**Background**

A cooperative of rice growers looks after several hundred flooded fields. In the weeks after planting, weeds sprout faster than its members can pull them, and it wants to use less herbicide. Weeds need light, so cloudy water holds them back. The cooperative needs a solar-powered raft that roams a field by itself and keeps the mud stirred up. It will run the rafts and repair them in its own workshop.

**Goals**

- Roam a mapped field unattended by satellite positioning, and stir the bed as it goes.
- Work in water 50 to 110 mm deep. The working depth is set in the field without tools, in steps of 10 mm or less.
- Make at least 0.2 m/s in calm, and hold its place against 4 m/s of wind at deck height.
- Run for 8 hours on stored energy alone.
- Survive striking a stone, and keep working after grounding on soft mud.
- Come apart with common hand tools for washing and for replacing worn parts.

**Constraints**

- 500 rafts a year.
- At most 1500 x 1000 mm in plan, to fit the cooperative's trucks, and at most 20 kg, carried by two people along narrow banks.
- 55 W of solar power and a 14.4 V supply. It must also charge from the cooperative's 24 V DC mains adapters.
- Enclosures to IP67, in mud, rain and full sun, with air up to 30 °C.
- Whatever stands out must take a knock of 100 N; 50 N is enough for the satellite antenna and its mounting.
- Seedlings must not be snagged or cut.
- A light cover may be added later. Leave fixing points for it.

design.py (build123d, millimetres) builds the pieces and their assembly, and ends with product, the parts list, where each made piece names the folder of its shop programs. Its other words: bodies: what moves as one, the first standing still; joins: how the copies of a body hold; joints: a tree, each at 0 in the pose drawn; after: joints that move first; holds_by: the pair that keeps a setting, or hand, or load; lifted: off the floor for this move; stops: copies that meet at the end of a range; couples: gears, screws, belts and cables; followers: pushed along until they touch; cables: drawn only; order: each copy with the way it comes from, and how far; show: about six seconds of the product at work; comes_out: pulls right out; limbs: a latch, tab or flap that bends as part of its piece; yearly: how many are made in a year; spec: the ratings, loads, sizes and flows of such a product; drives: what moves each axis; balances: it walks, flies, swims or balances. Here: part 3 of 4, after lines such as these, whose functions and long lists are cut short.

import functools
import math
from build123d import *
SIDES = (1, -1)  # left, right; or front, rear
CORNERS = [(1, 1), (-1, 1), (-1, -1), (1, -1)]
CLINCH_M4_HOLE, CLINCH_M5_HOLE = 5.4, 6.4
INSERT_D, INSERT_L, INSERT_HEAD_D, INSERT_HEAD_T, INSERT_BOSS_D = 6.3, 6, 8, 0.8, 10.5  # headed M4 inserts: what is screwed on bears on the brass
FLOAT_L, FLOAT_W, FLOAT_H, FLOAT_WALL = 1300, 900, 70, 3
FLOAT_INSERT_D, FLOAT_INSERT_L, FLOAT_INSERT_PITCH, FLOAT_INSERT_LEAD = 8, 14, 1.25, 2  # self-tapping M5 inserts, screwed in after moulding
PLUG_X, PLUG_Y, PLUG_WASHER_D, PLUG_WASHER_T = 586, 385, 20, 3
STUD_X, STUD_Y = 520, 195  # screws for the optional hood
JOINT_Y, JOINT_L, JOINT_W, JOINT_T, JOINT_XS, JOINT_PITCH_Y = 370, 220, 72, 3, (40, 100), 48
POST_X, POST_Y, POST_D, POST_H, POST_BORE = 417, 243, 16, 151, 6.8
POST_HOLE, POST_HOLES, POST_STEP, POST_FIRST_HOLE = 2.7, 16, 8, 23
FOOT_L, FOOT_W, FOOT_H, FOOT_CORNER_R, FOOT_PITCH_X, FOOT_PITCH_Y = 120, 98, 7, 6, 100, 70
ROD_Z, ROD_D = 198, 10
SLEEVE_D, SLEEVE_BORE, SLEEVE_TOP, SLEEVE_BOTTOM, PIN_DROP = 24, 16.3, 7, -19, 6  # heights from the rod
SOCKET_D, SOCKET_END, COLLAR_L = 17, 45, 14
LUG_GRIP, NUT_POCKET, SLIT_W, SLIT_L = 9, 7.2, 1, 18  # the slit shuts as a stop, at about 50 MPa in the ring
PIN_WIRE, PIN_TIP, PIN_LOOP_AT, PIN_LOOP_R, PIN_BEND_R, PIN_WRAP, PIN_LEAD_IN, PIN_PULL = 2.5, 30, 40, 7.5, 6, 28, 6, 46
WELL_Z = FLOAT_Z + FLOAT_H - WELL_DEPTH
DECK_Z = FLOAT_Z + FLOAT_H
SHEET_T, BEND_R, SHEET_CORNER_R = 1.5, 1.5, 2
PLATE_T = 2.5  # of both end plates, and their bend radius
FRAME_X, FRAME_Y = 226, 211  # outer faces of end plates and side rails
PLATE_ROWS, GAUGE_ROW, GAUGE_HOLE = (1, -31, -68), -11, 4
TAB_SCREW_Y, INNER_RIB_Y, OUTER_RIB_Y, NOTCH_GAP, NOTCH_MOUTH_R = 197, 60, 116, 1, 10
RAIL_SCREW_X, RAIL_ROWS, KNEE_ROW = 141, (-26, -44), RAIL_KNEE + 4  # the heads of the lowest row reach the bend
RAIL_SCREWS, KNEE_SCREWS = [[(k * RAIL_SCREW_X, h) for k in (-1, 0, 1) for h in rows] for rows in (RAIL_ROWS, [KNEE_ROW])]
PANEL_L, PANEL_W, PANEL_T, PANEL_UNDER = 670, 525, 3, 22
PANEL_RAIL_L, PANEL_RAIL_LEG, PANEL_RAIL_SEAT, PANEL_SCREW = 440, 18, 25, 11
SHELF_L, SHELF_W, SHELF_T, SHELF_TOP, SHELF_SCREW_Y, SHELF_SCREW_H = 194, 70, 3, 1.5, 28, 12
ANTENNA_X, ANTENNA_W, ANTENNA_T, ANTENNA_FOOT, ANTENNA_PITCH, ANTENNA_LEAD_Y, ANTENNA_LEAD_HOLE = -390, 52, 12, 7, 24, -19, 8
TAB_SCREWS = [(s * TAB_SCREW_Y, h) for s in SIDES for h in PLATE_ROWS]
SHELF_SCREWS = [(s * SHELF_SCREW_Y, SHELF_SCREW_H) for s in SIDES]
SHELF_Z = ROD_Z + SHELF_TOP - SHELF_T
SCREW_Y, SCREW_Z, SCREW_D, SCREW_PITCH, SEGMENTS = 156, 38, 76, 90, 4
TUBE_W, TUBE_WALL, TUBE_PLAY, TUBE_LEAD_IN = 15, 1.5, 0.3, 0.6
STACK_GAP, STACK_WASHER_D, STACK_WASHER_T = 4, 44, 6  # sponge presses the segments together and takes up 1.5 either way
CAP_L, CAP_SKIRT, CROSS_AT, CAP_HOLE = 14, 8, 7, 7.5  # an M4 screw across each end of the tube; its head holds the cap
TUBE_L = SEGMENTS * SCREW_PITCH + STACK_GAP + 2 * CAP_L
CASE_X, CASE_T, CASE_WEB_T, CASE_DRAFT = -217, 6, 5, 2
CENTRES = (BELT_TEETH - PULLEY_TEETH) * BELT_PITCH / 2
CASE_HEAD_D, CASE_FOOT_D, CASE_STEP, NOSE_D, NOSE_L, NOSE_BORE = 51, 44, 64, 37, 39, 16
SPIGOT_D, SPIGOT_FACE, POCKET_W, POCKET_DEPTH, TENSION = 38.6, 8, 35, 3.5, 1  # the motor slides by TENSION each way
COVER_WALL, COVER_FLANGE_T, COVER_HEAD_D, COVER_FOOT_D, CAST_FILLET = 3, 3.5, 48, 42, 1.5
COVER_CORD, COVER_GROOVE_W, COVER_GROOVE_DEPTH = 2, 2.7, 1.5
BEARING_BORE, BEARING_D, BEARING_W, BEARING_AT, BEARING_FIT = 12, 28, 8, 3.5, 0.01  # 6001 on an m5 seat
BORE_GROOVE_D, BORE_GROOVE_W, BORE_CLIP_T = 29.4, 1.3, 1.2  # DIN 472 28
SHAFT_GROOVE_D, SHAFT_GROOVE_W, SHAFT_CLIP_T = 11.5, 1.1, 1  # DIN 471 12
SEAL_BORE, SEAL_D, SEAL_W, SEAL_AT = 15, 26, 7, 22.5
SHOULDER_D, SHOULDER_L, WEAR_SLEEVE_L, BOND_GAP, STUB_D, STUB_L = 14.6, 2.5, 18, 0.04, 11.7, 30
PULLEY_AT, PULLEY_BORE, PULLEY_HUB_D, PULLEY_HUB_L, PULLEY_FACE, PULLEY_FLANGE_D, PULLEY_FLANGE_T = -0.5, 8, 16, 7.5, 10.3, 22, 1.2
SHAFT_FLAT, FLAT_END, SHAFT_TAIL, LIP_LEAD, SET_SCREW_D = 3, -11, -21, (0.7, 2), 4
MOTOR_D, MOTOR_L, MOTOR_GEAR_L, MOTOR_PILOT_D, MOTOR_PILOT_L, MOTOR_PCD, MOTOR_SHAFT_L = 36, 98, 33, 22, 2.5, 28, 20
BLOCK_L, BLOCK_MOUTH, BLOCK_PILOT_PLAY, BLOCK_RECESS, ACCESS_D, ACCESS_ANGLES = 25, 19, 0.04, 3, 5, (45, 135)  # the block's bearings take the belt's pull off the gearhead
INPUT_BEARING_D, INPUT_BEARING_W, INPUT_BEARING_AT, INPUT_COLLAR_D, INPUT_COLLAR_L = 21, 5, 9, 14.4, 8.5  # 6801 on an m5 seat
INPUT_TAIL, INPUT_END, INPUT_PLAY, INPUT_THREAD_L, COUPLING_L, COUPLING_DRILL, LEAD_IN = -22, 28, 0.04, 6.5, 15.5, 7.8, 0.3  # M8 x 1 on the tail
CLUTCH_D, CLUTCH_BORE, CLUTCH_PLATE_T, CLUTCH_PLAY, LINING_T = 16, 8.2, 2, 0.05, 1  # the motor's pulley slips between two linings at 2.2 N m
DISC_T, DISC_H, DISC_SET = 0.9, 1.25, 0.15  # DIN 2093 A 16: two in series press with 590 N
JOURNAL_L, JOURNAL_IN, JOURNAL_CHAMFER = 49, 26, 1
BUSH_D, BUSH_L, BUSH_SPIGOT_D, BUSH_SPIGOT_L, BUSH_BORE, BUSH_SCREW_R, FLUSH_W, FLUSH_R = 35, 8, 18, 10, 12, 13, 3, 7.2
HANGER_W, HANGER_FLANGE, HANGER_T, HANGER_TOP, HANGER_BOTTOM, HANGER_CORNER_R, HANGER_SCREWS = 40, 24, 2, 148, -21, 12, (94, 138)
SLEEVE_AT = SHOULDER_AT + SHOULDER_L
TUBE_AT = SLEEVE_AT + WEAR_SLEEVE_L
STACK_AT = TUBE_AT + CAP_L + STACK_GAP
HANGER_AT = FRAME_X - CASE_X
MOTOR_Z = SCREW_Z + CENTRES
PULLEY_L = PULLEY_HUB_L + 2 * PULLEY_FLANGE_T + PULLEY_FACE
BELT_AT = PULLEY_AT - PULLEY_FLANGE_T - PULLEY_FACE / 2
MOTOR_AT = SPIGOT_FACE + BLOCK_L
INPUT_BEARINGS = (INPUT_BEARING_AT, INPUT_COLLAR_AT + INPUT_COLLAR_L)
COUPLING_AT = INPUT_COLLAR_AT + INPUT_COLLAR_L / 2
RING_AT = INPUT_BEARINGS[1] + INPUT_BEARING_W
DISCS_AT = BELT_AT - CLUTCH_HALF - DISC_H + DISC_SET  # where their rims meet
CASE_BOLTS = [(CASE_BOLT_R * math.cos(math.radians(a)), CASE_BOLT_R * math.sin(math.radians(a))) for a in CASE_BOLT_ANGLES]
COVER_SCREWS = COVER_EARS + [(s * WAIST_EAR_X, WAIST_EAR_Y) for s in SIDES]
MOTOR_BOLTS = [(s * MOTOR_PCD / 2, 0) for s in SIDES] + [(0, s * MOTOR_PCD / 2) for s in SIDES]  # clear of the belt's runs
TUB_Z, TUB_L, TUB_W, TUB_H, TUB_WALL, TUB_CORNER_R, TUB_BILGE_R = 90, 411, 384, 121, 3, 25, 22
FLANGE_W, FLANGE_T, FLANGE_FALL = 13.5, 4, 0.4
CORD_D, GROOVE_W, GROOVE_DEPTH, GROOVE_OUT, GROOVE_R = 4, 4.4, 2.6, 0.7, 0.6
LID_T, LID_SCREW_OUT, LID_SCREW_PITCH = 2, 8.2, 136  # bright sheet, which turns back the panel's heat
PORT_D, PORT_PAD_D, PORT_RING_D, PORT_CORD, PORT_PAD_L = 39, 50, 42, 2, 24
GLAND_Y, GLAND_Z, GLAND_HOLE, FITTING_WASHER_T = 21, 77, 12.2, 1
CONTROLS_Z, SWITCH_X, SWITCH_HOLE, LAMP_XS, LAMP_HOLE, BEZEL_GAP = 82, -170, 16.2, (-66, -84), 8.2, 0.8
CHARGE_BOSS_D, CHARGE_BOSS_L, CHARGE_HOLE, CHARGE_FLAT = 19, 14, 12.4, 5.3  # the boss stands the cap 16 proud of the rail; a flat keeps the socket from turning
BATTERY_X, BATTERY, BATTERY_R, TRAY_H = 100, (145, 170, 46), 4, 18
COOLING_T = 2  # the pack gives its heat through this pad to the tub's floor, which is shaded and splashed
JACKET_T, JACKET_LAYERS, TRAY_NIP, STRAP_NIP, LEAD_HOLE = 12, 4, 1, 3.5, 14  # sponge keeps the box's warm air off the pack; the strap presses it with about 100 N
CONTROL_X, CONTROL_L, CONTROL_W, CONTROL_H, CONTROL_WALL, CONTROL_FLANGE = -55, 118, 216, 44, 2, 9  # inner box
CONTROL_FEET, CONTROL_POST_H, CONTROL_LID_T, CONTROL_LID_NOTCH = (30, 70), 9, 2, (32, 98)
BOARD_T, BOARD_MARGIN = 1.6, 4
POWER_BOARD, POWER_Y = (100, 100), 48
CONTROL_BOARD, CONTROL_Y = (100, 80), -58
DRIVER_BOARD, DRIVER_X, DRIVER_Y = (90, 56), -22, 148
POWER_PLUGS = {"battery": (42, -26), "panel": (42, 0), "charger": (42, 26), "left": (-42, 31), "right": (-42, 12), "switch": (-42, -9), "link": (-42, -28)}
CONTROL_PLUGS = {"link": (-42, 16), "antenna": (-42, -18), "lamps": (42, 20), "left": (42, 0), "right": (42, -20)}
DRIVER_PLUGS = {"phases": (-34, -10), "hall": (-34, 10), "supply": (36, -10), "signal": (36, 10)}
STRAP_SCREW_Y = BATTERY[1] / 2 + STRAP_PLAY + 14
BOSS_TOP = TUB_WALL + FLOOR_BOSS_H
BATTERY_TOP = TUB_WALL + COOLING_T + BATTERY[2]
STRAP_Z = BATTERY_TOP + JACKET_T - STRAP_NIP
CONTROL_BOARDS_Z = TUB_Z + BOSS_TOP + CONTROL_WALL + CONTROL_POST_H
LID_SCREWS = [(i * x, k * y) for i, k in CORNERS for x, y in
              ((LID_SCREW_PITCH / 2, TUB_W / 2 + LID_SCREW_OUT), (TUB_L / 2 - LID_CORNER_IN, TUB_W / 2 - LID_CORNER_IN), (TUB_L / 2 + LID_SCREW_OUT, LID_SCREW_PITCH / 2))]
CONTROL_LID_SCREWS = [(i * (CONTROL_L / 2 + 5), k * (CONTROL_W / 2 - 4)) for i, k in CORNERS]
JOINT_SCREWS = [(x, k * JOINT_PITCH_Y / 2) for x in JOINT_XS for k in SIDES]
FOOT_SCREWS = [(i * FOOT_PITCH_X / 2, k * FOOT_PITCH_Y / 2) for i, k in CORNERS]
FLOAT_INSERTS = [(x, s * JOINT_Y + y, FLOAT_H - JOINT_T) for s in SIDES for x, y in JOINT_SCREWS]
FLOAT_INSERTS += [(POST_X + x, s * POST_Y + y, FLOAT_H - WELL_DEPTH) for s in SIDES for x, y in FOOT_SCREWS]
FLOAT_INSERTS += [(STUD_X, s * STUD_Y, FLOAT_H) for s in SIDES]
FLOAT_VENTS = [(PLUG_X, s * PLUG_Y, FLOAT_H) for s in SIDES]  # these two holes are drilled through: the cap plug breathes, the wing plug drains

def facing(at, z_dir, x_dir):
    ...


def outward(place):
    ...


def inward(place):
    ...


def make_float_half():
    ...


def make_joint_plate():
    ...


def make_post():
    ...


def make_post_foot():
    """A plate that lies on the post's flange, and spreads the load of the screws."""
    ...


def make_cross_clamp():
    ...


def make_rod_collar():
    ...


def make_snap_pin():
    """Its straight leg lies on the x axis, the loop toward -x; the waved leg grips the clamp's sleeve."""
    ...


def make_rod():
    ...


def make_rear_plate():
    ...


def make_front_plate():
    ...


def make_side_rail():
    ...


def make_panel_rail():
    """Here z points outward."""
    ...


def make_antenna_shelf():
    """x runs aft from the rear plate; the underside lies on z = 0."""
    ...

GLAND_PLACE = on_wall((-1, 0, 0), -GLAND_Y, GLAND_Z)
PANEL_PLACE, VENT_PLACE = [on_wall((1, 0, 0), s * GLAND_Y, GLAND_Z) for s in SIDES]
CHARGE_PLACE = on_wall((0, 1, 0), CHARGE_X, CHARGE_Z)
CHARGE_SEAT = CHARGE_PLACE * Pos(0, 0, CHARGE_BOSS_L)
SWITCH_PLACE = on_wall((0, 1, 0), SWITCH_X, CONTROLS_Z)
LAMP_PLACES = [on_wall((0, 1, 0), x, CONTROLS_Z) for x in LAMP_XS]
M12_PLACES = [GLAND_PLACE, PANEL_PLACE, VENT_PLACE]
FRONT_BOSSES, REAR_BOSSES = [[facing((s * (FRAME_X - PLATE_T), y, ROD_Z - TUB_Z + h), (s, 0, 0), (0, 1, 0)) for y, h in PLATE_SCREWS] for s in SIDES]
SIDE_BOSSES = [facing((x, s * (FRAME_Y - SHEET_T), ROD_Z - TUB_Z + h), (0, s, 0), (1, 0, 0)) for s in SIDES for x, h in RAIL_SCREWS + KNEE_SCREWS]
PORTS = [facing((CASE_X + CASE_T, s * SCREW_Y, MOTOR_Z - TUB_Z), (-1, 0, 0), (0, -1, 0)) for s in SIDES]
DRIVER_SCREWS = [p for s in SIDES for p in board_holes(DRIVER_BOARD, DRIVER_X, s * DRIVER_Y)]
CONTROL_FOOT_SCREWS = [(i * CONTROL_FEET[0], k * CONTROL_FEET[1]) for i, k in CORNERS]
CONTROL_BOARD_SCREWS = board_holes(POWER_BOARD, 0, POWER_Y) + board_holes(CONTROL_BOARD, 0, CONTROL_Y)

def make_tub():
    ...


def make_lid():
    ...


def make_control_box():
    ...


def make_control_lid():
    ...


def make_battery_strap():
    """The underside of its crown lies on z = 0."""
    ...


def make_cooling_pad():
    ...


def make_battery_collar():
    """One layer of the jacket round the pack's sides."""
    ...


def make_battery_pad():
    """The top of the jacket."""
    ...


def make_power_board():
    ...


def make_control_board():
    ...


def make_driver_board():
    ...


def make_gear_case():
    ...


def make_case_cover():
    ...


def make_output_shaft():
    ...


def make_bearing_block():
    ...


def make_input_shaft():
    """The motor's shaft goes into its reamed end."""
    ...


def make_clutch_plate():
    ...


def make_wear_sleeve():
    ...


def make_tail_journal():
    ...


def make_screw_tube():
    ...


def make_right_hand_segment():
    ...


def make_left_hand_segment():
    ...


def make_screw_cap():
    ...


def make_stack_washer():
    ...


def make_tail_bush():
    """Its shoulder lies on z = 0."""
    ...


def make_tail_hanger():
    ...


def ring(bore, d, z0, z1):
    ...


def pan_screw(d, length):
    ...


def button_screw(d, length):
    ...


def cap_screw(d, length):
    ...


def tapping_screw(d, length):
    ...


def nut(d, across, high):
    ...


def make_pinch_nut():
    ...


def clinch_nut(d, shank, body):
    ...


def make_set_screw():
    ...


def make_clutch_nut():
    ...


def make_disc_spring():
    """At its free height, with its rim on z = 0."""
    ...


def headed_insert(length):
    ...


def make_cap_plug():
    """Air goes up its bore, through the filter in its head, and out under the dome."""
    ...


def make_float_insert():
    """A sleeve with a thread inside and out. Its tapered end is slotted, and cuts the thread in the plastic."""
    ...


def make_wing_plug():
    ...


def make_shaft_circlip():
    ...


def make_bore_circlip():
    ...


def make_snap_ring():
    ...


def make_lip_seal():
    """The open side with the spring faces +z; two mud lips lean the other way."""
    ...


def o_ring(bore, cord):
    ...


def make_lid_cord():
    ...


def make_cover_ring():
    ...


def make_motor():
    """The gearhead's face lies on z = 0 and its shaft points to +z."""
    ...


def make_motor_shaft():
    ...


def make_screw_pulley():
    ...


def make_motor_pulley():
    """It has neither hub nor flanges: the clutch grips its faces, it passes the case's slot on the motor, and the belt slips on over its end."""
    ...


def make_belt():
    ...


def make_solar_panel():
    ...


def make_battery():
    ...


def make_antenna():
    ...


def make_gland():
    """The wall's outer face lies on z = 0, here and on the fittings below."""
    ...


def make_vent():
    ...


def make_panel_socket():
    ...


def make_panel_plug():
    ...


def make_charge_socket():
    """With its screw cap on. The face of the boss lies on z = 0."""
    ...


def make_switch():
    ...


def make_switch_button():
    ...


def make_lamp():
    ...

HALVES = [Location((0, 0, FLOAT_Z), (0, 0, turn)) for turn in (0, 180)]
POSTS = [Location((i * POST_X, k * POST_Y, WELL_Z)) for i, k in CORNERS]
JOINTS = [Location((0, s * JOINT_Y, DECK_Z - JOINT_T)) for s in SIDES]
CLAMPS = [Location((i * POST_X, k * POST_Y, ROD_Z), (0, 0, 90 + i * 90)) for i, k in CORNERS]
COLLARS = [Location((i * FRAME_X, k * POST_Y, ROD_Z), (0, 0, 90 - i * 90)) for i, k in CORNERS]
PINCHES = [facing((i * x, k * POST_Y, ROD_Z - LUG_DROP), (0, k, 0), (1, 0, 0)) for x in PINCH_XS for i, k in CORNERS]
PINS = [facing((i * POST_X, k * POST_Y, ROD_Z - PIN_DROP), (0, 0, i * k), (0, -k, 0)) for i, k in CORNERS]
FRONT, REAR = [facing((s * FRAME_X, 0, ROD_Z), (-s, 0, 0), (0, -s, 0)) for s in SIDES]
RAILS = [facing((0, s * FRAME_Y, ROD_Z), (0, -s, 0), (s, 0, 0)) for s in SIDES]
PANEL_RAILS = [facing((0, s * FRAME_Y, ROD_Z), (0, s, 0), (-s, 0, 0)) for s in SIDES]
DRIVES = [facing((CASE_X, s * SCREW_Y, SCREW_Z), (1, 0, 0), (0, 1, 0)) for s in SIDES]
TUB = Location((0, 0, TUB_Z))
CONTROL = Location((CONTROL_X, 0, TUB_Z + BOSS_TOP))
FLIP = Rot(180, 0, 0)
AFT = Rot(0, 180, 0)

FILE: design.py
SCREW_PULLEYS = [drive * Pos(0, 0, PULLEY_AT - PULLEY_L) for drive in DRIVES]  # against the shaft's shoulder
BLOCKS = [drive * Pos(0, CENTRES) for drive in DRIVES]
INPUTS = [block * Rot(0, 0, ACCESS_ANGLES[0]) for block in BLOCKS]  # with their set screws under the block's holes
CLUTCH_SIDES = [Pos(0, 0, BELT_AT) * turn * Pos(0, 0, PULLEY_FACE / 2) for turn in (Location(), FLIP)]  # the faces of the motor's pulley
HUBS = [place * Pos(0, 0, PULLEY_HUB_L / 2) for place in SCREW_PULLEYS] + [place * Pos(0, 0, COUPLING_AT) for place in INPUTS]
SET_SCREWS = [hub * facing(at, way, (0, 0, 1)) for hub in HUBS for at, way in (((SHAFT_FLAT + 4, 0, 0), (1, 0, 0)), ((0, PULLEY_BORE / 2 + 3.99, 0), (0, 1, 0)))]
NUT_SEAT = Pos(0, 0, -TUB_WALL) * FLIP
PACK = TUB * Pos(BATTERY_X, 0)

if __name__ == "__main__":
    float_half, joint_plate, post, foot, clamp, collar, rod = make_float_half(), make_joint_plate(), make_post(), make_post_foot(), make_cross_clamp(), make_rod_collar(), make_rod()
    side_rail, panel_rail, driver_board, hanger, bush = make_side_rail(), make_panel_rail(), make_driver_board(), make_tail_hanger(), make_tail_bush()
    case, cover, shaft, sleeve, stack_washer = make_gear_case(), make_case_cover(), make_output_shaft(), make_wear_sleeve(), make_stack_washer()
    tube, journal, cap, left_hand, right_hand = make_screw_tube(), make_tail_journal(), make_screw_cap(), make_left_hand_segment(), make_right_hand_segment()
    motor, motor_shaft, screw_pulley, motor_pulley, belt, set_screw = make_motor(), make_motor_shaft(), make_screw_pulley(), make_motor_pulley(), make_belt(), make_set_screw()
    inner_ring, outer_ring, lip_seal = ring(BEARING_BORE, 17.1, 0, BEARING_W), ring(17.6, BEARING_D, 0, BEARING_W), make_lip_seal()
    port_ring, cover_ring = o_ring(PORT_RING_D, PORT_CORD), make_cover_ring()
    shaft_clip, bore_clip, snap_ring = make_shaft_circlip(), make_bore_circlip(), make_snap_ring()
    bearing_block, input_shaft, clutch_plate, lining, disc_spring, clutch_nut = make_bearing_block(), make_input_shaft(), make_clutch_plate(), ring(CLUTCH_BORE, CLUTCH_D, 0, LINING_T), make_disc_spring(), make_clutch_nut()
    input_inner, input_outer = ring(BEARING_BORE, 14.9, 0, INPUT_BEARING_W), ring(15.4, INPUT_BEARING_D, 0, INPUT_BEARING_W)
    float_insert, lid_insert, long_insert = make_float_insert(), headed_insert(FLANGE_T), headed_insert(INSERT_L)
    float_screw, foot_screw, hood_stud, cap_plug, wing_plug, plug_washer = pan_screw(5, 10), pan_screw(5, 14), cap_screw(5, 8), make_cap_plug(), make_wing_plug(), ring(5, PLUG_WASHER_D, 0, PLUG_WASHER_T)
    pinch_screw, pinch_nut, snap_pin, rotor_screw = cap_screw(4, 16), make_pinch_nut(), make_snap_pin(), cap_screw(4, 12)
    frame_screw, board_screw, cover_screw, motor_screw = tapping_screw(3.5, 13), tapping_screw(2.9, 9.5), pan_screw(3, 8), cap_screw(3, 35)
    short_screw, plate_screw, case_screw, antenna_screw = button_screw(4, 6), button_screw(4, 8), button_screw(4, 12), pan_screw(3, 8)
    frame_nut, hood_nut = clinch_nut(4, CLINCH_M4_HOLE, 7.9), clinch_nut(5, CLINCH_M5_HOLE, 8.7)
    battery_collar, locknut, fitting_washer = make_battery_collar(), nut(12, 17, 5), ring(12, 16, 0, FITTING_WASHER_T + 0.2)
    lamp, lamp_nut, lamp_washer = make_lamp(), nut(8, 10, 2), ring(8, 12, 0, BEZEL_GAP + 0.2)

    assembly = Compound(children=[
        TUB * make_tub(),  # Tub-1
        TUB * Pos(0, 0, TUB_H) * make_lid(),  # Lid-1
        TUB * Pos(0, 0, TUB_H - GROOVE_DEPTH / 2) * make_lid_cord(),  # Lid cord-1
        *[TUB * Pos(x, y, TUB_H) * lid_insert for x, y in LID_SCREWS],  # Lid insert
        *[TUB * Pos(x, y, TUB_H + LID_T) * short_screw for x, y in LID_SCREWS],  # Lid screw
        *[TUB * port * Pos(*p) * long_insert for port in PORTS for p in CASE_BOLTS],  # Case insert
        *[TUB * boss * long_insert for boss in REAR_BOSSES],  # Plate insert
        *[TUB * port * Pos(0, 0, -PORT_CORD / 4) * port_ring for port in PORTS],  # Port O-ring
        TUB * GLAND_PLACE * make_gland(),  # Cable gland-1
        TUB * PANEL_PLACE * make_panel_socket(),  # Panel socket-1
        TUB * PANEL_PLACE * make_panel_plug(),  # Panel plug-1
        TUB * VENT_PLACE * make_vent(),  # Vent-1
        TUB * CHARGE_SEAT * make_charge_socket(),  # Charging socket-1
        *[TUB * place * fitting_washer for place in M12_PLACES + [CHARGE_SEAT]],  # Sealing washer
        *[TUB * place * NUT_SEAT * locknut for place in M12_PLACES + [CHARGE_PLACE]],  # Locknut
        TUB * SWITCH_PLACE * ring(16, 20, 0, BEZEL_GAP + 0.2),  # Switch washer-1
        TUB * SWITCH_PLACE * Pos(0, 0, BEZEL_GAP) * make_switch(),  # Main switch-1
        TUB * SWITCH_PLACE * Pos(0, 0, BEZEL_GAP) * make_switch_button(),  # Switch button-1
        TUB * SWITCH_PLACE * NUT_SEAT * nut(16, 18, 3),  # Switch nut-1
        *[TUB * place * lamp_washer for place in LAMP_PLACES],  # Lamp washer
        TUB * LAMP_PLACES[0] * Pos(0, 0, BEZEL_GAP) * lamp,  # Green lamp-1
        TUB * LAMP_PLACES[1] * Pos(0, 0, BEZEL_GAP) * lamp,  # Red lamp-1
        *[TUB * place * NUT_SEAT * lamp_nut for place in LAMP_PLACES],  # Lamp nut
        PACK * Pos(0, 0, TUB_WALL) * make_cooling_pad(),  # Cooling pad-1
        *[PACK * Pos(0, 0, TUB_WALL + k * JACKET_T) * battery_collar for k in range(JACKET_LAYERS)],  # Battery collar
        PACK * Pos(0, 0, TUB_WALL + COOLING_T) * make_battery(),  # Battery-1
        PACK * Pos(0, 0, BATTERY_TOP) * make_battery_pad(),  # Battery pad-1
        PACK * Location((0, 0, STRAP_Z), (0, 0, 90)) * make_battery_strap(),  # Battery strap-1
        *[TUB * Pos(BATTERY_X, s * STRAP_SCREW_Y, BOSS_TOP + SHEET_T) * frame_screw for s in SIDES],  # Strap screw
        CONTROL * make_control_box(),  # Control box-1
        CONTROL * Pos(0, 0, CONTROL_H) * make_control_lid(),  # Control lid-1
        Pos(CONTROL_X, POWER_Y, CONTROL_BOARDS_Z) * make_power_board(),  # Power board-1
        Pos(CONTROL_X, CONTROL_Y, CONTROL_BOARDS_Z) * make_control_board(),  # Control board-1
        *[TUB * Pos(DRIVER_X, s * DRIVER_Y, BOSS_TOP) * driver_board for s in SIDES],  # Driver board
        *[TUB * Pos(x, y, BOSS_TOP + BOARD_T) * board_screw for x, y in DRIVER_SCREWS],  # Board screw

        *[Pos(CONTROL_X + x, y, CONTROL_BOARDS_Z + BOARD_T) * board_screw for x, y in CONTROL_BOARD_SCREWS],  # Board screw
        *[CONTROL * Pos(x, y, CONTROL_WALL) * board_screw for x, y in CONTROL_FOOT_SCREWS],  # Control box screw
        *[CONTROL * Pos(x, y, CONTROL_H + CONTROL_LID_T) * board_screw for x, y in CONTROL_LID_SCREWS],  # Control box screw

        *[drive * case for drive in DRIVES],  # Gear case
        *[drive * Pos(x, CENTRES + y) * FLIP * case_screw for drive in DRIVES for x, y in CASE_BOLTS],  # Case screw
        *[drive * Pos(0, 0, COVER_GROOVE_DEPTH / 2) * cover_ring for drive in DRIVES],  # Cover O-ring
        *[drive * AFT * cover for drive in DRIVES],  # Case cover
        *[drive * AFT * Pos(x, y, COVER_FLANGE_T) * cover_screw for drive in DRIVES for x, y in COVER_SCREWS],  # Cover screw
        *[place * Pos(0, 0, MOTOR_AT) * FLIP * motor for place in BLOCKS],  # Motor
        *[place * Pos(0, 0, MOTOR_AT) * FLIP * motor_shaft for place in INPUTS],  # Motor shaft
        *[place * Pos(x, y, POCKET_DEPTH) * FLIP * motor_screw for place in BLOCKS for x, y in MOTOR_BOLTS],  # Motor screw
        *[place * bearing_block for place in BLOCKS],  # Bearing block
        *[place * input_shaft for place in INPUTS],  # Input shaft
        *[place * Pos(0, 0, z) * input_inner for place in BLOCKS for z in INPUT_BEARINGS],  # Input bearing inner ring
        *[place * Pos(0, 0, z) * input_outer for place in BLOCKS for z in INPUT_BEARINGS],  # Input bearing outer ring
        *[place * Pos(0, 0, RING_AT) * snap_ring for place in BLOCKS],  # Block snap ring
        *[place * Pos(0, 0, BELT_AT - PULLEY_FACE / 2) * motor_pulley for place in BLOCKS],  # Motor pulley
        *[place * side * lining for place in INPUTS for side in CLUTCH_SIDES],  # Clutch lining
        *[place * side * Pos(0, 0, LINING_T) * clutch_plate for place in INPUTS for side in CLUTCH_SIDES],  # Clutch plate
        *[place * Pos(0, 0, DISCS_AT) * turn * disc_spring for place in INPUTS for turn in (Location(), FLIP)],  # Disc spring
        *[place * Pos(0, 0, DISCS_AT - DISC_H + DISC_SET) * FLIP * clutch_nut for place in INPUTS],  # Clutch nut
        *[place * screw_pulley for place in SCREW_PULLEYS],  # Screw pulley
        *[place * set_screw for place in SET_SCREWS],  # Set screw
        *[drive * Pos(0, 0, BELT_AT) * belt for drive in DRIVES],  # Belt
        *[drive * shaft for drive in DRIVES],  # Output shaft
        *[drive * Pos(0, 0, SLEEVE_AT) * sleeve for drive in DRIVES],  # Wear sleeve
        *[drive * Pos(0, 0, BEARING_AT + k * BEARING_W) * inner_ring for drive in DRIVES for k in (0, 1)],  # Bearing inner ring
        *[drive * Pos(0, 0, BEARING_AT + k * BEARING_W) * outer_ring for drive in DRIVES for k in (0, 1)],  # Bearing outer ring
        *[drive * Pos(0, 0, BEARING_AT - SHAFT_CLIP_T) * shaft_clip for drive in DRIVES],  # Shaft circlip
        *[drive * Pos(0, 0, BEARING_AT - BORE_CLIP_T) * bore_clip for drive in DRIVES],  # Bore circlip
        *[drive * Pos(0, 0, SEAL_AT) * end * lip_seal for drive in DRIVES for end in (Location(), Pos(0, 0, 2 * SEAL_W) * FLIP)],  # Lip seal
        *[drive * Pos(0, 0, TUBE_AT) * tube for drive in DRIVES],  # Screw tube
        *[DRIVES[0] * Pos(0, 0, STACK_AT + k * SCREW_PITCH) * left_hand for k in range(SEGMENTS)],  # Left-hand segment
        *[DRIVES[1] * Pos(0, 0, STACK_AT + k * SCREW_PITCH) * right_hand for k in range(SEGMENTS)],  # Right-hand segment
        *[drive * Pos(0, 0, TUBE_AT) * end * cap for drive in DRIVES for end in (Location(), Pos(0, 0, TUBE_L) * FLIP)],  # Screw cap
        *[drive * Pos(0, 0, STACK_AT - (STACK_GAP + STACK_WASHER_T) / 2) * stack_washer for drive in DRIVES],  # Stack washer
        *[drive * Location((TUBE_W / 2, 0, TUBE_AT + z), (0, 90, 0)) * rotor_screw for drive in DRIVES for z in (CROSS_AT, TUBE_L - CROSS_AT)],  # Rotor screw
        *[drive * Pos(0, 0, TUBE_AT + TUBE_L - JOURNAL_IN) * journal for drive in DRIVES],  # Tail journal
        *[drive * Pos(0, 0, HANGER_AT) * hanger for drive in DRIVES],  # Tail hanger
        *[drive * Pos(0, 0, HANGER_AT) * bush for drive in DRIVES],  # Tail bush
        *[drive * Pos(0, s * BUSH_SCREW_R, HANGER_AT + HANGER_T) * board_screw for drive in DRIVES for s in SIDES],  # Bush screw
        *[drive * Pos(0, y, HANGER_AT + HANGER_T) * plate_screw for drive in DRIVES for y in HANGER_SCREWS],  # Hanger screw

        FRONT * make_front_plate(),  # Front plate-1
        REAR * make_rear_plate(),  # Rear plate-1
        *[place * side_rail for place in RAILS],  # Side rail
        *[TUB * boss * Pos(0, 0, PLATE_T) * plate_screw for boss in REAR_BOSSES],  # Plate screw
        *[TUB * boss * Pos(0, 0, PLATE_T) * frame_screw for boss in FRONT_BOSSES],  # Frame screw
        *[TUB * boss * Pos(0, 0, SHEET_T) * board_screw for boss in SIDE_BOSSES],  # Rail screw
        *[place * Pos(x, y) * FLIP * plate_screw for place in (FRONT, REAR) for x, y in TAB_SCREWS],  # Corner screw
        *[place * facing((s * (FRAME_X - PLATE_T - SHEET_T), h, FRAME_Y - TAB_SCREW_Y), (-s, 0, 0), (0, 1, 0)) * frame_nut for place in RAILS for s in SIDES for h in PLATE_ROWS],  # Corner nut
        *[drive * Pos(0, y, HANGER_AT - PLATE_T) * FLIP * frame_nut for drive in DRIVES for y in HANGER_SCREWS],  # Frame nut
        *[place * Pos(s * RAIL_SCREW_X, PANEL_SCREW, SHEET_T) * frame_nut for place in RAILS for s in SIDES],  # Frame nut
        *[REAR * Pos(x, y, PLATE_T) * frame_nut for x, y in SHELF_SCREWS],  # Frame nut
        *[REAR * Pos(x, y, -SHELF_T) * FLIP * plate_screw for x, y in SHELF_SCREWS],  # Shelf screw
        *[place * panel_rail for place in PANEL_RAILS],  # Panel rail
        *[place * Pos(s * RAIL_SCREW_X, PANEL_SCREW, SHEET_T) * short_screw for place in PANEL_RAILS for s in SIDES],  # Panel screw
        Pos(0, 0, ROD_Z + PANEL_UNDER) * make_solar_panel(),  # Solar panel-1
        Location((-FRAME_X, 0, SHELF_Z), (0, 0, 180)) * make_antenna_shelf(),  # Antenna shelf-1
        Pos(ANTENNA_X, 0, ROD_Z + SHELF_TOP) * make_antenna(),  # Antenna-1
        *[Pos(ANTENNA_X + s * ANTENNA_PITCH / 2, 0, SHELF_Z) * FLIP * antenna_screw for s in SIDES],  # Antenna screw
        *[Pos(0, s * POST_Y, ROD_Z) * rod for s in SIDES],  # Rod
        *[place * clamp for place in CLAMPS],  # Cross clamp
        *[place * collar for place in COLLARS],  # Rod collar
        *[place * Pos(0, 0, LUG_GRIP / 2) * pinch_screw for place in PINCHES],  # Pinch screw
        *[place * FLIP * Pos(0, 0, LUG_GRIP / 2) * pinch_nut for place in PINCHES],  # Pinch nut
        *[place * snap_pin for place in PINS],  # Snap pin

        *[half * float_half for half in HALVES],  # Float half
        *[half * Pos(*p) * float_insert for half in HALVES for p in FLOAT_INSERTS],  # Float insert
        *[half * Pos(*p) * float_insert for half in HALVES for p in FLOAT_VENTS],  # Vent insert
        *[place * joint_plate for place in JOINTS],  # Joint plate
        *[place * FLIP * hood_nut for place in JOINTS],  # Hood nut
        *[place * Pos(x, y, JOINT_T) * float_screw for place in JOINTS for x, y in [(0, 0)] + [(s * x, y) for s in SIDES for x, y in JOINT_SCREWS]],  # Joint screw
        *[place * post for place in POSTS],  # Post
        *[place * foot for place in POSTS],  # Post foot
        *[place * Pos(x, y, FOOT_H) * foot_screw for place in POSTS for x, y in FOOT_SCREWS],  # Foot screw
        *[Pos(i * STUD_X, k * STUD_Y, DECK_Z) * hood_stud for i, k in CORNERS],  # Hood screw
        *[Pos(i * PLUG_X, k * PLUG_Y, DECK_Z) * plug_washer for i, k in CORNERS],  # Plug washer
        *[half * Location((PLUG_X, -PLUG_Y, FLOAT_H + PLUG_WASHER_T - 0.5), (0, 0, -50)) * wing_plug for half in HALVES],  # Wing plug
        *[half * Pos(PLUG_X, PLUG_Y, FLOAT_H + PLUG_WASHER_T - 0.5) * cap_plug for half in HALVES],  # Cap plug
    ])


# ---------------------------------------------------------------- product

def copies(name, last, first=1):
    return [f"{name}-{n}" for n in range(first, last + 1)]


def of_side(name, n, each=1):
    """The copies that belong to side n: 1 is the left, 2 the right."""
    return copies(name, n * each, (n - 1) * each + 1)


def made(folder, material, finish, **more):
    return {"folder": folder, "material": material, "finish": finish, **more}


def bought(name, material, finish, grams, *threads, **more):
    return {"bought": name, "material": material, "finish": finish, "grams": grams, **({"threads": list(threads)} if threads else {}), **more}


def standard(name, finish="stainless steel"):
    return {"bought": name, "finish": finish}


def thread(male, d, pitch, start, end):
    start, end = [[0, 0, p] if isinstance(p, (int, float)) else list(p) for p in (start, end)]
    return {"male": male, "d": d, "pitch": pitch, "from": start, "to": end}


def put(what, way, travel, **more):
    return {"put": [what] if isinstance(what, str) else what, "from": list(way), "travel": travel, **more}


def group(name, first, *steps):
    return {"group": name, "steps": [{"put": [first] if isinstance(first, str) else first}, *steps]}


def lead(d, *points):
    return {"d": d, "finish": "black rubber", "through": [["drive unit", list(at), list(Vector(way).normalized())] for at, way in points]}


def back(points):
    return [(at, -Vector(way)) for at, way in points[::-1]]


def rise(plug, toward, top, d):
    """A lead's way up from its plug, until it runs level at the height top."""
    way, radius = Vector(toward.X - plug.X, toward.Y - plug.Y).normalized(), 4 * d
    return [(plug, ABOVE), (Vector(plug.X, plug.Y, top - radius), ABOVE), (Vector(plug.X, plug.Y, top) + way * radius, way)]


def arch(d, start, end, top):
    return lead(d, *rise(start, end, top, d), *back(rise(end, start, top, d)))


def through_wall(place, *depths):
    """Points on the axis of a fitting in the tub's wall, running inward."""
    return [((TUB * place * Pos(0, 0, -depth)).position, inward(place)) for depth in depths]


def to_plug(d, points, plug, top):
    return lead(d, *points, *back(rise(plug, points[-1][0], top, d)))


ABOVE, BELOW, AHEAD, ASTERN, LEFT, RIGHT = (0, 0, 1), (0, 0, -1), (1, 0, 0), (-1, 0, 0), (0, 1, 0), (0, -1, 0)
HANDS = [(1, "left", LEFT), (2, "right", RIGHT)]
GREEN, LIGHT_GREEN, BOX_GREY, COVER_GREY, SCREW_GREY = "#54c24a plastic", "#6ee392 plastic", "#dde3dc plastic", "#a9ada6 plastic", "#cfd1cc plastic"
ANODISED, CASE_GREY = "#aab2ac anodised aluminium", "#aab2ac paint"
SHEET, FILLED = "aluminium 5052-H32", "PP-GF30"
MOTOR = "brushless planetary gear motor 36 mm, 14.4 V 70 W, 14:1, 500 rpm, 1.35 N m, steel gears for 3 N m peak, with Hall sensors"
SWITCH = "sealed panel push button 16 mm, latching, flush, 3 A, IP67"
M12 = (12, 1.5)
POWER_AT = {name: Vector(CONTROL_X + x, POWER_Y + y, CONTROL_BOARDS_Z + BOARD_T) for name, (x, y) in POWER_PLUGS.items()}
CONTROL_AT = {name: Vector(CONTROL_X + x, CONTROL_Y + y, CONTROL_BOARDS_Z + BOARD_T) for name, (x, y) in CONTROL_PLUGS.items()}
DRIVER_AT = {hand: {name: Vector(DRIVER_X + x, way[1] * DRIVER_Y + y, TUB_Z + BOSS_TOP + BOARD_T) for name, (x, y) in DRIVER_PLUGS.items()} for n, hand, way in HANDS}
MOTOR_BACK = CASE_X + MOTOR_AT + MOTOR_L
LOWEST = WELL_Z + FOOT_H - ROD_Z - SLEEVE_BOTTOM
HIGHEST = WELL_Z + POST_FIRST_HOLE + (POST_HOLES - 1) * POST_STEP - ROD_Z + PIN_DROP
PINS_OUT = {f"pin {n}": PIN_PULL for n in range(1, 5)}


def set_threads(d, z):
    return [thread(False, SET_SCREW_D, 0.7, *[(x * across / 2, y * across / 2, z) for across in (PULLEY_BORE, d)]) for x, y in ((1, 0), (0, 1))]


def cross_thread(z):
    return [thread(False, 4, 0.7, *[(s * STUB_D / 2, 0, z) for s in SIDES])]


def screw_copies(n, hand):
    names = (("Output shaft", 1), ("Wear sleeve", 1), ("Bearing inner ring", 2), ("Shaft circlip", 1), ("Screw pulley", 1), ("Set screw", 2),
             ("Screw tube", 1), ("Screw cap", 2), ("Stack washer", 1), ("Rotor screw", 2), ("Tail journal", 1))
    return [c for name, each in names for c in of_side(name, n, each)] + copies(f"{hand.capitalize()}-hand segment", SEGMENTS)


def input_copies(n):
    names = (("Motor shaft", 1), ("Input shaft", 1), ("Input bearing inner ring", 2), ("Motor pulley", 1), ("Clutch lining", 2), ("Clutch plate", 2), ("Disc spring", 2), ("Clutch nut", 1))
    return [c for name, each in names for c in of_side(name, n, each)] + of_side("Set screw", n + 2, 2)


def pinch_steps(first, last):
    return [step for n, place in enumerate(PINCHES[first - 1:last], first) for step in (put(f"Pinch nut-{n}", inward(place), 8), put(f"Pinch screw-{n}", outward(place), 20))]


def drive_steps(n, hand, way):
    """Set screws, the clutch's nut and the screws of motor, cover and rotor take threadlocker."""
    inner, outer, seals, caps, screw_set = [of_side(name, n, 2) for name in ("Bearing inner ring", "Bearing outer ring", "Lip seal", "Screw cap", "Set screw")]
    input_inner, input_outer, plates, linings, discs = [of_side(name, n, 2) for name in ("Input bearing inner ring", "Input bearing outer ring", "Clutch plate", "Clutch lining", "Disc spring")]
    segments = copies(f"{hand.capitalize()}-hand segment", SEGMENTS)
    return [
        group(f"{hand} shaft", f"Output shaft-{n}", put(f"Wear sleeve-{n}", AHEAD, 55), *[put([inner[k], outer[k]], ASTERN, 50) for k in (1, 0)], put(f"Shaft circlip-{n}", ASTERN, 35)),
        group(f"{hand} input", f"Input shaft-{n}", put([input_inner[0], input_outer[0]], ASTERN, 40), put([input_inner[1], input_outer[1]], AHEAD, 10)),
        group(f"{hand} gear motor", f"Bearing block-{n}", put(f"@{hand} input", AHEAD, 60), put(f"Block snap ring-{n}", AHEAD, 10),
              *[put(copy, ASTERN, 30) for copy in (plates[0], linings[0], f"Motor pulley-{n}", linings[1], plates[1], *discs, f"Clutch nut-{n}")],  # the nut is set against a torque wrench on the pulley
              put([f"Motor-{n}", f"Motor shaft-{n}"], AHEAD, 25), *[put(f"Set screw-{k + 1}", outward(SET_SCREWS[k]), 20) for k in (2 * n + 2, 2 * n + 3)]),
        group(f"{hand} belt", f"Screw pulley-{n}", {"put": [f"Belt-{n}"], "in_place": "wound"}),  # an endless belt, hung on the flanged pulley
        group(f"{hand} drive", f"Gear case-{n}",
              put(seals[1], ASTERN, 40), put(seals[0], ASTERN, 35),  # their springs face each other, in a fill of waterproof grease
              put(f"@{hand} shaft", ASTERN, 75), put(f"Bore circlip-{n}", ASTERN, 35),
              put(f"@{hand} gear motor", AHEAD, 35), put(f"@{hand} belt", ASTERN, 30), put(screw_set[0], LEFT, 10), put(screw_set[1], ABOVE, 10),
              put(of_side("Motor screw", n, 4), ASTERN, 45),  # while the block is drawn up with 200 N, which tensions the belt
              put(f"Cover O-ring-{n}", ASTERN, 25), put(f"Case cover-{n}", ASTERN, 25), put(of_side("Cover screw", n, len(COVER_SCREWS)), ASTERN, 40)),
        group(f"{hand} rotor", f"Screw tube-{n}", put(f"Tail journal-{n}", AHEAD, 30), put(caps[1], AHEAD, 50), put(f"Rotor screw-{2 * n}", LEFT, 30),
              *[put(segment, ASTERN, (SEGMENTS - k) * SCREW_PITCH + 25) for k, segment in enumerate(segments[::-1])], put(f"Stack washer-{n}", ASTERN, 25), put(caps[0], ASTERN, 20)),
        group(f"{hand} hanger", f"Tail hanger-{n}", put(f"Tail bush-{n}", ASTERN, 15), put(of_side("Bush screw", n, 2), AHEAD, 30)),
        group(f"{hand} rail", f"Side rail-{n}", put(of_side("Frame nut", n + 2, 2), inward(PANEL_RAILS[n - 1]), 10),
              *[put(of_side("Corner nut", 2 * n - 1 + k, len(PLATE_ROWS)), (-s * way[1], 0, 0), 10) for k, s in enumerate(SIDES)]),
    ]


JACKET = copies("Battery collar", JACKET_LAYERS)
BOX_STEPS = [
    put(copies("Lid insert", len(LID_SCREWS)), ABOVE, 10), put(copies("Case insert", 8) + copies("Plate insert", len(REAR_BOSSES)), ASTERN, 20), put(copies("Port O-ring", 2), ASTERN, 20),
    put(copies("Driver board", 2), ABOVE, 110), put(copies("Board screw", 8), ABOVE, 30),
    *[step for n, (fitting, place) in enumerate(zip(["Cable gland-1", "Panel socket-1", "Vent-1", "Charging socket-1"], M12_PLACES + [CHARGE_PLACE]), 1)
      for step in (put(f"Sealing washer-{n}", outward(place), 25), put(fitting, outward(place), 40), put(f"Locknut-{n}", inward(place), 20))],
    put(["Switch washer-1", *copies("Lamp washer", 2)], outward(SWITCH_PLACE), 25),
    put(["Main switch-1", "Switch button-1"], outward(SWITCH_PLACE), 50), put("Switch nut-1", inward(SWITCH_PLACE), 35),
    put(["Green lamp-1", "Red lamp-1"], outward(SWITCH_PLACE), 35), put(copies("Lamp nut", 2), inward(SWITCH_PLACE), 20),
    *[step for n, hand, way in HANDS for step in (put(f"@{hand} drive", ASTERN, 150), put(of_side("Case screw", n, 4), ASTERN, 40))],
    put("Control box-1", ABOVE, 110), put(copies("Control box screw", 4), ABOVE, 50), put(["Power board-1", "Control board-1"], ABOVE, 40), put(copies("Board screw", 16, 9), ABOVE, 45),
    put("Control lid-1", ABOVE, 65), put(copies("Control box screw", 8, 5), ABOVE, 20),
    *[put(copy, ABOVE, 120) for copy in ("Cooling pad-1", *JACKET, "Battery-1", "Battery pad-1")], put("Battery strap-1", ABOVE, 110), put(copies("Strap screw", 2), ABOVE, 50),
]
FRAME_STEPS = [
    *[step for n, hand, way in HANDS for step in (put(f"@{hand} rail", way, 60), put(of_side("Rail screw", n, len(RAIL_SCREWS + KNEE_SCREWS)), way, 20))],
    put("@front", AHEAD, 20), put(copies("Frame screw", 8), AHEAD, 20), put(copies("Corner screw", 6), AHEAD, 15),
    put("@rear", ASTERN, 40), put(copies("Plate screw", len(REAR_BOSSES)), ASTERN, 20), put(copies("Corner screw", 12, 7), ASTERN, 15),
    put("Antenna-1", ABOVE, 20), put(copies("Antenna screw", 2), BELOW, 15),
    # The antenna's lead goes through shelf, window and gland to its socket on the control board; then the box is shut
    put("Lid cord-1", ABOVE, 20), put("Lid-1", ABOVE, 20), put(copies("Lid screw", len(LID_SCREWS)), ABOVE, 15),
    *[step for n, hand, way in HANDS for step in (put(f"@{hand} rotor", AHEAD, 45), put(f"Rotor screw-{2 * n - 1}", LEFT, 30), put(f"@{hand} hanger", AHEAD, 30), put(of_side("Hanger screw", n, 2), AHEAD, 30))],
    put(copies("Rod", 2), AHEAD, 2 * POST_X),
    *[put(f"{name}-{n}", (i, 0, 0), travel) for name, travel in (("Rod collar", POST_X - FRAME_X), ("Cross clamp", SOCKET_END)) for n, (i, k) in enumerate(CORNERS, 1)],
    *pinch_steps(5, 8),
    put("@panel", ABOVE, 45), *[put(of_side("Panel screw", n, 2), way, 10) for n, hand, way in HANDS], put("Panel plug-1", outward(PANEL_PLACE), 25),
]

UNIT_STEPS = [
    *[step for hand in HANDS for step in drive_steps(*hand)],
    group("front", "Front plate-1", put(copies("Frame nut", 4), ASTERN, 10)),
    group("rear", "Rear plate-1", put(copies("Frame nut", 10, 9), AHEAD, 10), put("Antenna shelf-1", ASTERN, 15), put(copies("Shelf screw", 2), ASTERN, 15)),
    group("panel", "Solar panel-1", put(copies("Panel rail", 2), BELOW, 20)),
    group("drive unit", "Tub-1", *BOX_STEPS, *FRAME_STEPS),
]
MOVING = {
    **{f"{hand} screw": screw_copies(n, hand) for n, hand, way in HANDS},
    **{f"{hand} motor": input_copies(n) for n, hand, way in HANDS},
    **{f"pin {n}": [f"Snap pin-{n}"] for n in range(1, 5)},
    "button": ["Switch button-1"],
}
CLAMP_STEPS = pinch_steps(1, 4)
UNIT_COPIES = [c for steps in [part["steps"] for part in UNIT_STEPS] + [CLAMP_STEPS] for step in steps for c in step["put"] if not c.startswith("@") and all(c not in body for body in MOVING.values())]

product = {
    "name": "Aigamo Robo paddy weeding robot",
    "yearly": 500,
    "pieces": {
        # HDPE and PP-GF30 are UV-stabilised grades, and gear case and cover are heat-treated to T6 at the foundry
        "Float half": made("float_half", "HDPE", GREEN),
        "Joint plate": made("joint_plate", SHEET, "aluminium"),
        "Post": made("post", FILLED, LIGHT_GREEN),
        "Post foot": made("post_foot", FILLED, LIGHT_GREEN),
        "Cross clamp": made("cross_clamp", FILLED, LIGHT_GREEN),
        "Rod collar": made("rod_collar", FILLED, LIGHT_GREEN),
        "Snap pin": made("snap_pin", "stainless spring steel 301", "stainless steel", flexible=True),
        "Rod": made("rod", "stainless steel 304", "stainless steel"),
        "Front plate": made("front_plate", SHEET, ANODISED),
        "Rear plate": made("rear_plate", SHEET, ANODISED),
        "Side rail": made("side_rail", SHEET, ANODISED),
        "Panel rail": made("panel_rail", SHEET, ANODISED),
        "Antenna shelf": made("antenna_shelf", SHEET, "aluminium"),
        "Tub": made("tub", "ASA", BOX_GREY),
        "Lid": made("lid", SHEET, "aluminium"),
        "Control box": made("control_box", "ASA", COVER_GREY),
        "Control lid": made("control_lid", "acrylic", "clear"),
        "Battery strap": made("battery_strap", SHEET, "aluminium"),
        "Battery pad": made("battery_pad", "foam", "black foam"),  # closed-cell EPDM sponge, as are collar and stack washer
        "Battery collar": made("battery_collar", "foam", "black foam"),
        "Cooling pad": made("cooling_pad", "silicone", "grey rubber"),  # a soft gap filler of 1.5 W/m K
        "Power board": made("power_board", "FR4", "green plastic"),
        "Control board": made("control_board", "FR4", "green plastic"),
        "Driver board": made("driver_board", "FR4", "green plastic"),
        "Gear case": made("gear_case", "aluminium A356", CASE_GREY, threads=[thread(False, 3, 0.5, (x, y, 0), (x, y, CASE_WEB_T if y < CASE_STEP else CASE_T)) for x, y in COVER_SCREWS]),
        "Case cover": made("case_cover", "aluminium A356", CASE_GREY),
        "Output shaft": made("output_shaft", "stainless steel 316", "stainless steel", threads=cross_thread(TUBE_AT + CROSS_AT)),
        "Bearing block": made("bearing_block", "aluminium 6061-T6", "aluminium"),
        "Input shaft": made("input_shaft", "stainless steel 303", "stainless steel", threads=[thread(True, PULLEY_BORE, 1, INPUT_TAIL, INPUT_TAIL + INPUT_THREAD_L), *set_threads(INPUT_COLLAR_D, COUPLING_AT)]),
        "Clutch plate": made("clutch_plate", "stainless steel 304", "stainless steel"),
        "Wear sleeve": made("wear_sleeve", "stainless steel 420", "stainless steel"),
        "Screw tube": made("screw_tube", "aluminium 6063-T6", "aluminium"),
        "Left-hand segment": made("left_hand_segment", FILLED, SCREW_GREY),
        "Right-hand segment": made("right_hand_segment", FILLED, SCREW_GREY),
        "Screw cap": made("screw_cap", FILLED, SCREW_GREY),
        "Stack washer": made("stack_washer", "foam", "black foam"),
        "Tail journal": made("tail_journal", "stainless steel 420", "stainless steel", threads=cross_thread(JOURNAL_IN - CROSS_AT)),
        "Tail hanger": made("tail_hanger", SHEET, ANODISED),
        "Tail bush": made("tail_bush", "acetal (POM)", "white plastic"),

        "Motor": bought(MOTOR, "steel", "steel", 410, *[thread(False, 3, 0.5, (x, y, 0), (x, y, -7)) for x, y in MOTOR_BOLTS]),
        "Motor shaft": bought(MOTOR, "steel C45", "steel", 11),
        "Screw pulley": bought("timing pulley 3GT, 20 teeth, 9 mm belt, bore 8, two flanges", "aluminium 6061", "aluminium", 10, *set_threads(PULLEY_HUB_D, PULLEY_HUB_L / 2)),
        "Motor pulley": bought("timing pulley 3GT, 20 teeth, 9 mm belt, bore 8, steel, no hub, no flanges", "steel C45", "blackened steel", 14),
        "Belt": bought("timing belt 3GT, round-tooth 3 mm, 9 wide, endless, 252 long, 84 teeth", "rubber", "black rubber", 5.3, flexible=True),
        "Clutch lining": bought("friction washer 8.2 x 16 x 1, sintered bronze", "sintered bronze", "bronze", 1),
        "Disc spring": bought("disc spring DIN 2093 A, 16 x 8.2 x 0.9, 1010 N", "spring steel 51CrV4", "blackened steel", 1, flexible=True),
        "Input bearing inner ring": standard("BEARING 6801"),
        "Input bearing outer ring": standard("BEARING 6801"),
        "Block snap ring": bought("bore snap ring SB 21 x 1, groove 21.8 x 1.1", "spring steel", "blackened steel", 0.8),
        "Bearing inner ring": standard("BEARING 6001"),  # stainless, with two rubber seals
        "Bearing outer ring": standard("BEARING 6001"),
        "Shaft circlip": bought("shaft circlip DIN 471 12 x 1, groove 11.5 x 1.1, stainless", "stainless spring steel 301", "stainless steel", 0.5),
        "Bore circlip": bought("bore circlip DIN 472 28 x 1.2, groove 29.4 x 1.3, stainless", "stainless spring steel 301", "stainless steel", 1.8),
        "Lip seal": bought("triple-lip mud seal 15 x 26 x 7, nbr, rubber-covered, with stainless spring", "rubber NBR", "black rubber", 5.5),
        "Port O-ring": standard("ORING 42x2", "black rubber"),
        "Cover O-ring": bought("O-ring 98 x 2, NBR 70", "rubber NBR", "black rubber", 1.3),
        "Lid cord": bought("sponge sealing cord 4 mm, closed-cell silicone, spliced endless", "foam", "black foam", 7),
        "Solar panel": bought("solar panel 22 V 55 W, 670 x 525 x 3, frameless, with junction box and lead", "laminate", "#3c4150 plastic", 1600),
        "Battery": bought("lithium-ion battery pack 14.4 V 20 Ah 288 Wh, with protection board, thermistor and lead", "lithium-ion cells", "blue plastic", 1850),
        "Antenna": bought("active GNSS antenna 3.3 V, IP67, screw mount, with coaxial lead and MMCX plug", "ASA", "white plastic", 60, *[thread(False, 3, 0.5, (s * ANTENNA_PITCH / 2, 0, 0), (s * ANTENNA_PITCH / 2, 0, ANTENNA_FOOT)) for s in SIDES]),
        "Main switch": bought(SWITCH, "aluminium", "black plastic", 10, thread(True, 16, 1, 0, -14)),
        "Switch button": bought(SWITCH, "aluminium", "black plastic", 2),
        "Switch nut": bought("thin panel nut M16x1, hexagon 18, 3 thick, brass", "brass", "nickel", 2.4, thread(False, 16, 1, 0, 3)),
        "Green lamp": bought("panel indicator lamp 8 mm, LED, 12 V DC, green, IP67", "brass", "#20e050 plastic", 4.5, thread(True, 8, 0.75, 0, -16)),

        "Red lamp": bought("panel indicator lamp 8 mm, LED, 12 V DC, red, IP67", "brass", "#a04040 plastic", 4.5, thread(True, 8, 0.75, 0, -16)),
        "Lamp nut": bought("thin panel nut M8x0.75, hexagon 10, 2 thick, brass", "brass", "nickel", 0.7, thread(False, 8, 0.75, 0, 2)),
        "Cable gland": bought("nylon cable gland M12 x 1.5 for leads of 3 to 5 mm, IP68", "PA6", "dark grey plastic", 4, thread(True, *M12, FITTING_WASHER_T, -9)),
        "Panel socket": bought("circular panel connector M12 x 1.5, 2 poles, keyed, 5 A, IP67", "PA6", "black plastic", 8, thread(True, *M12, FITTING_WASHER_T, -10), thread(True, *M12, 14.6, 5)),
        "Panel plug": bought("circular cable connector, 2 poles, keyed, 5 A, IP67, with coupling nut and cord grip", "PA6", "black plastic", 12, thread(False, *M12, 6, 14.6)),
        "Vent": bought("membrane vent M12 x 1.5, IP68", "PA6", "light grey plastic", 3, thread(True, *M12, FITTING_WASHER_T, -9)),
        "Charging socket": bought("DC panel socket M12 x 1.5, long flatted barrel, 24 V 5 A, IP67, with fluted screw cap", "PA6", "black plastic", 16, thread(True, *M12, FITTING_WASHER_T, -CHARGE_BOSS_L - 10)),
        "Sealing washer": bought("sealing washer 12 x 16 x 1.2, EPDM", "rubber EPDM", "black rubber", 0.2),
        "Switch washer": bought("sealing washer 16 x 20 x 1, EPDM", "rubber EPDM", "black rubber", 0.15),
        "Lamp washer": bought("sealing washer 8 x 12 x 1, EPDM", "rubber EPDM", "black rubber", 0.1),
        "Locknut": bought("gland locknut M12 x 1.5, nylon", "PA6", "light grey plastic", 1, thread(False, *M12, 0, 5)),
        "Wing plug": bought("wing screw M5 x 10, DIN 316, stainless A2", "stainless steel 304", "stainless steel", 7.4, thread(True, 5, 0.8, 0, -10)),
        "Cap plug": bought("breather plug M5 x 10, low knurled head, water-repellent sintered filter, 0.5 l/min at 1 kPa, stainless A2", "stainless steel 304", "stainless steel", 4.5, thread(True, 5, 0.8, 0, -10)),
        "Plug washer": bought("rubber washer 5 x 20 x 3, EPDM", "rubber EPDM", "black rubber", 1),
        **{name: bought("self-tapping insert M5 for plastics, slotted, outer thread 8 x 1.25, 14 long, stainless A2", "stainless steel 304", "stainless steel", 2.7,
                        thread(False, 5, 0.8, 0, -FLOAT_INSERT_L), thread(True, FLOAT_INSERT_D, -FLOAT_INSERT_PITCH, 0, -FLOAT_INSERT_L)) for name in ("Float insert", "Vent insert")},
        "Lid insert": bought("headed heat-set insert M4, knurled, 6.3 x 4, head 8, brass", "brass", "brass", 0.8, thread(False, 4, 0.7, 0, -FLANGE_T)),
        **{name: bought("headed heat-set insert M4, knurled, 6.3 x 6, head 8, brass", "brass", "brass", 1.1, thread(False, 4, 0.7, 0, -INSERT_L)) for name in ("Case insert", "Plate insert")},
        **{name: standard(size) for size, names in {
            "CLINCH M4": ["Frame nut", "Corner nut"], "CLINCH M5": ["Hood nut"], "ISO10511 M4": ["Pinch nut"], "ISO4026 M4x4": ["Set screw"], "ISO4035 M8x1": ["Clutch nut"],
            "ISO7045 M5x10": ["Joint screw"], "ISO7045 M5x14": ["Foot screw"], "ISO4762 M4x16": ["Pinch screw"], "ISO4762 M4x12": ["Rotor screw"], "ISO7045 M3x8": ["Cover screw", "Antenna screw"],
            "ISO4762 M5x8": ["Hood screw"], "ISO4762 M3x35": ["Motor screw"], "ISO7380 M4x6": ["Panel screw", "Lid screw"],
            "ISO7380 M4x8": ["Corner screw", "Hanger screw", "Shelf screw", "Plate screw"], "ISO7380 M4x12": ["Case screw"],
            "TAPPING 3.5x13": ["Frame screw", "Strap screw"], "TAPPING 2.9x9.5": ["Board screw", "Control box screw", "Bush screw", "Rail screw"]}.items() for name in names},
    },
    "bodies": {"float": copies("Float half", 2), "drive unit": UNIT_COPIES, **MOVING},
    "joins": [
        # The tub's inserts are knurled, and melted into their holes with a hot tip; the panel is bonded with acrylic foam tape
        *[[insert, "Tub-1", "press"] for insert in copies("Lid insert", len(LID_SCREWS)) + copies("Case insert", 8) + copies("Plate insert", len(REAR_BOSSES))],
        *[[clinch, "Front plate-1", "press"] for clinch in copies("Frame nut", 4)],
        *[[clinch, "Rear plate-1", "press"] for clinch in copies("Frame nut", 10, 9)],
        *[join for n in (1, 2) for join in (
            [f"Hood nut-{n}", f"Joint plate-{n}", "press"], [f"Panel rail-{n}", "Solar panel-1", "glue"],
            [f"Wear sleeve-{n}", f"Output shaft-{n}", "glue"],  # retaining compound, which also seals the seat
            [f"Shaft circlip-{n}", f"Output shaft-{n}", "snap"], [f"Bore circlip-{n}", f"Gear case-{n}", "snap"], [f"Block snap ring-{n}", f"Bearing block-{n}", "snap"],
            *[[clinch, f"Side rail-{n}", "press"] for clinch in of_side("Frame nut", n + 2, 2) + of_side("Corner nut", n, len(TAB_SCREWS))],
            *[[seal, f"Gear case-{n}", "press"] for seal in of_side("Lip seal", n, 2)],
            *[[inner, f"Input shaft-{n}", "press"] for inner in of_side("Input bearing inner ring", n, 2)],
            *[[inner, f"Output shaft-{n}", "press"] for inner in of_side("Bearing inner ring", n, 2)])],
        *[[layer, under, "glue"] for layer, under in zip(JACKET, ["Tub-1", *JACKET])], ["Battery pad-1", "Battery-1", "glue"],  # self-adhesive
        *[[f"{name}-{n}", f"Rod-{1 if k > 0 else 2}", "clamp"] for name in ("Cross clamp", "Rod collar") for n, (i, k) in enumerate(CORNERS, 1)],
    ],
    "joints": [
        *[{"name": f"{hand} {what}", "type": "hinge", "on": "drive unit", "moves": f"{hand} {what}", "at": [CASE_X, way[1] * SCREW_Y, z], "axis": list(AHEAD)}
          for n, hand, way in HANDS for what, z in (("screw", SCREW_Z), ("motor", MOTOR_Z))],
        # The pins hold the height at 16 steps, from -80 to +40; it is set afloat, or with the float raised
        {"name": "height", "type": "slide", "on": "float", "moves": "drive unit", "at": [POST_X, POST_Y, ROD_Z], "axis": list(ABOVE), "range": [LOWEST, HIGHEST],
         "after": PINS_OUT, "comes_out": True, "lifted": True, "holds_by": ["Snap pin-1", "Post-1"]},
        *[{"name": f"pin {n}", "type": "slide", "on": "drive unit", "moves": f"pin {n}", "at": [i * POST_X, k * POST_Y, ROD_Z - PIN_DROP], "axis": [0, k, 0], "range": [0, PIN_PULL],
           "comes_out": True, "holds_by": [f"Snap pin-{n}", f"Cross clamp-{n}"]} for n, (i, k) in enumerate(CORNERS, 1)],
        {"name": "switch", "type": "slide", "on": "drive unit", "moves": "button", "at": list((TUB * SWITCH_PLACE).position), "axis": list(inward(SWITCH_PLACE)), "range": [0, 2.5],
         "holds_by": ["Main switch-1", "Switch button-1"]},
    ],
    "stops": [{"joint": "height", "at": LOWEST, "between": ["Cross clamp-1", "Post foot-1"]}],
    "limbs": [{"name": f"leg {n}", "of": f"Snap pin-{n}", "box": [[-PIN_LOOP_AT - 2 * PIN_LOOP_R, PIN_LOOP_R, -PIN_WIRE], [PIN_TIP, SLEEVE_D, PIN_WIRE]],
               "at": list((place * Pos(-PIN_LOOP_AT - PIN_LOOP_R, PIN_LOOP_R)).position), "axis": list(outward(place)), "range": [0, 3]} for n, place in enumerate(PINS, 1)],
    "followers": [{"joint": f"leg {n}", "between": [f"Snap pin-{n}", f"Cross clamp-{n}"], "toward": -1} for n in range(1, 5)],
    "couples": [{"follows": f"{hand} motor", "drive": f"{hand} screw", "between": [f"Motor pulley-{n}", f"Screw pulley-{n}"], "belt": f"Belt-{n}"} for n, hand, way in HANDS],
    "drives": [{"joint": f"{hand} screw", "by": [f"Motor-{n}", f"Motor shaft-{n}"], "rated": 1.27, "peak": 1.9, "speed": 3000} for n, hand, way in HANDS],
    "balances": True,  # it swims
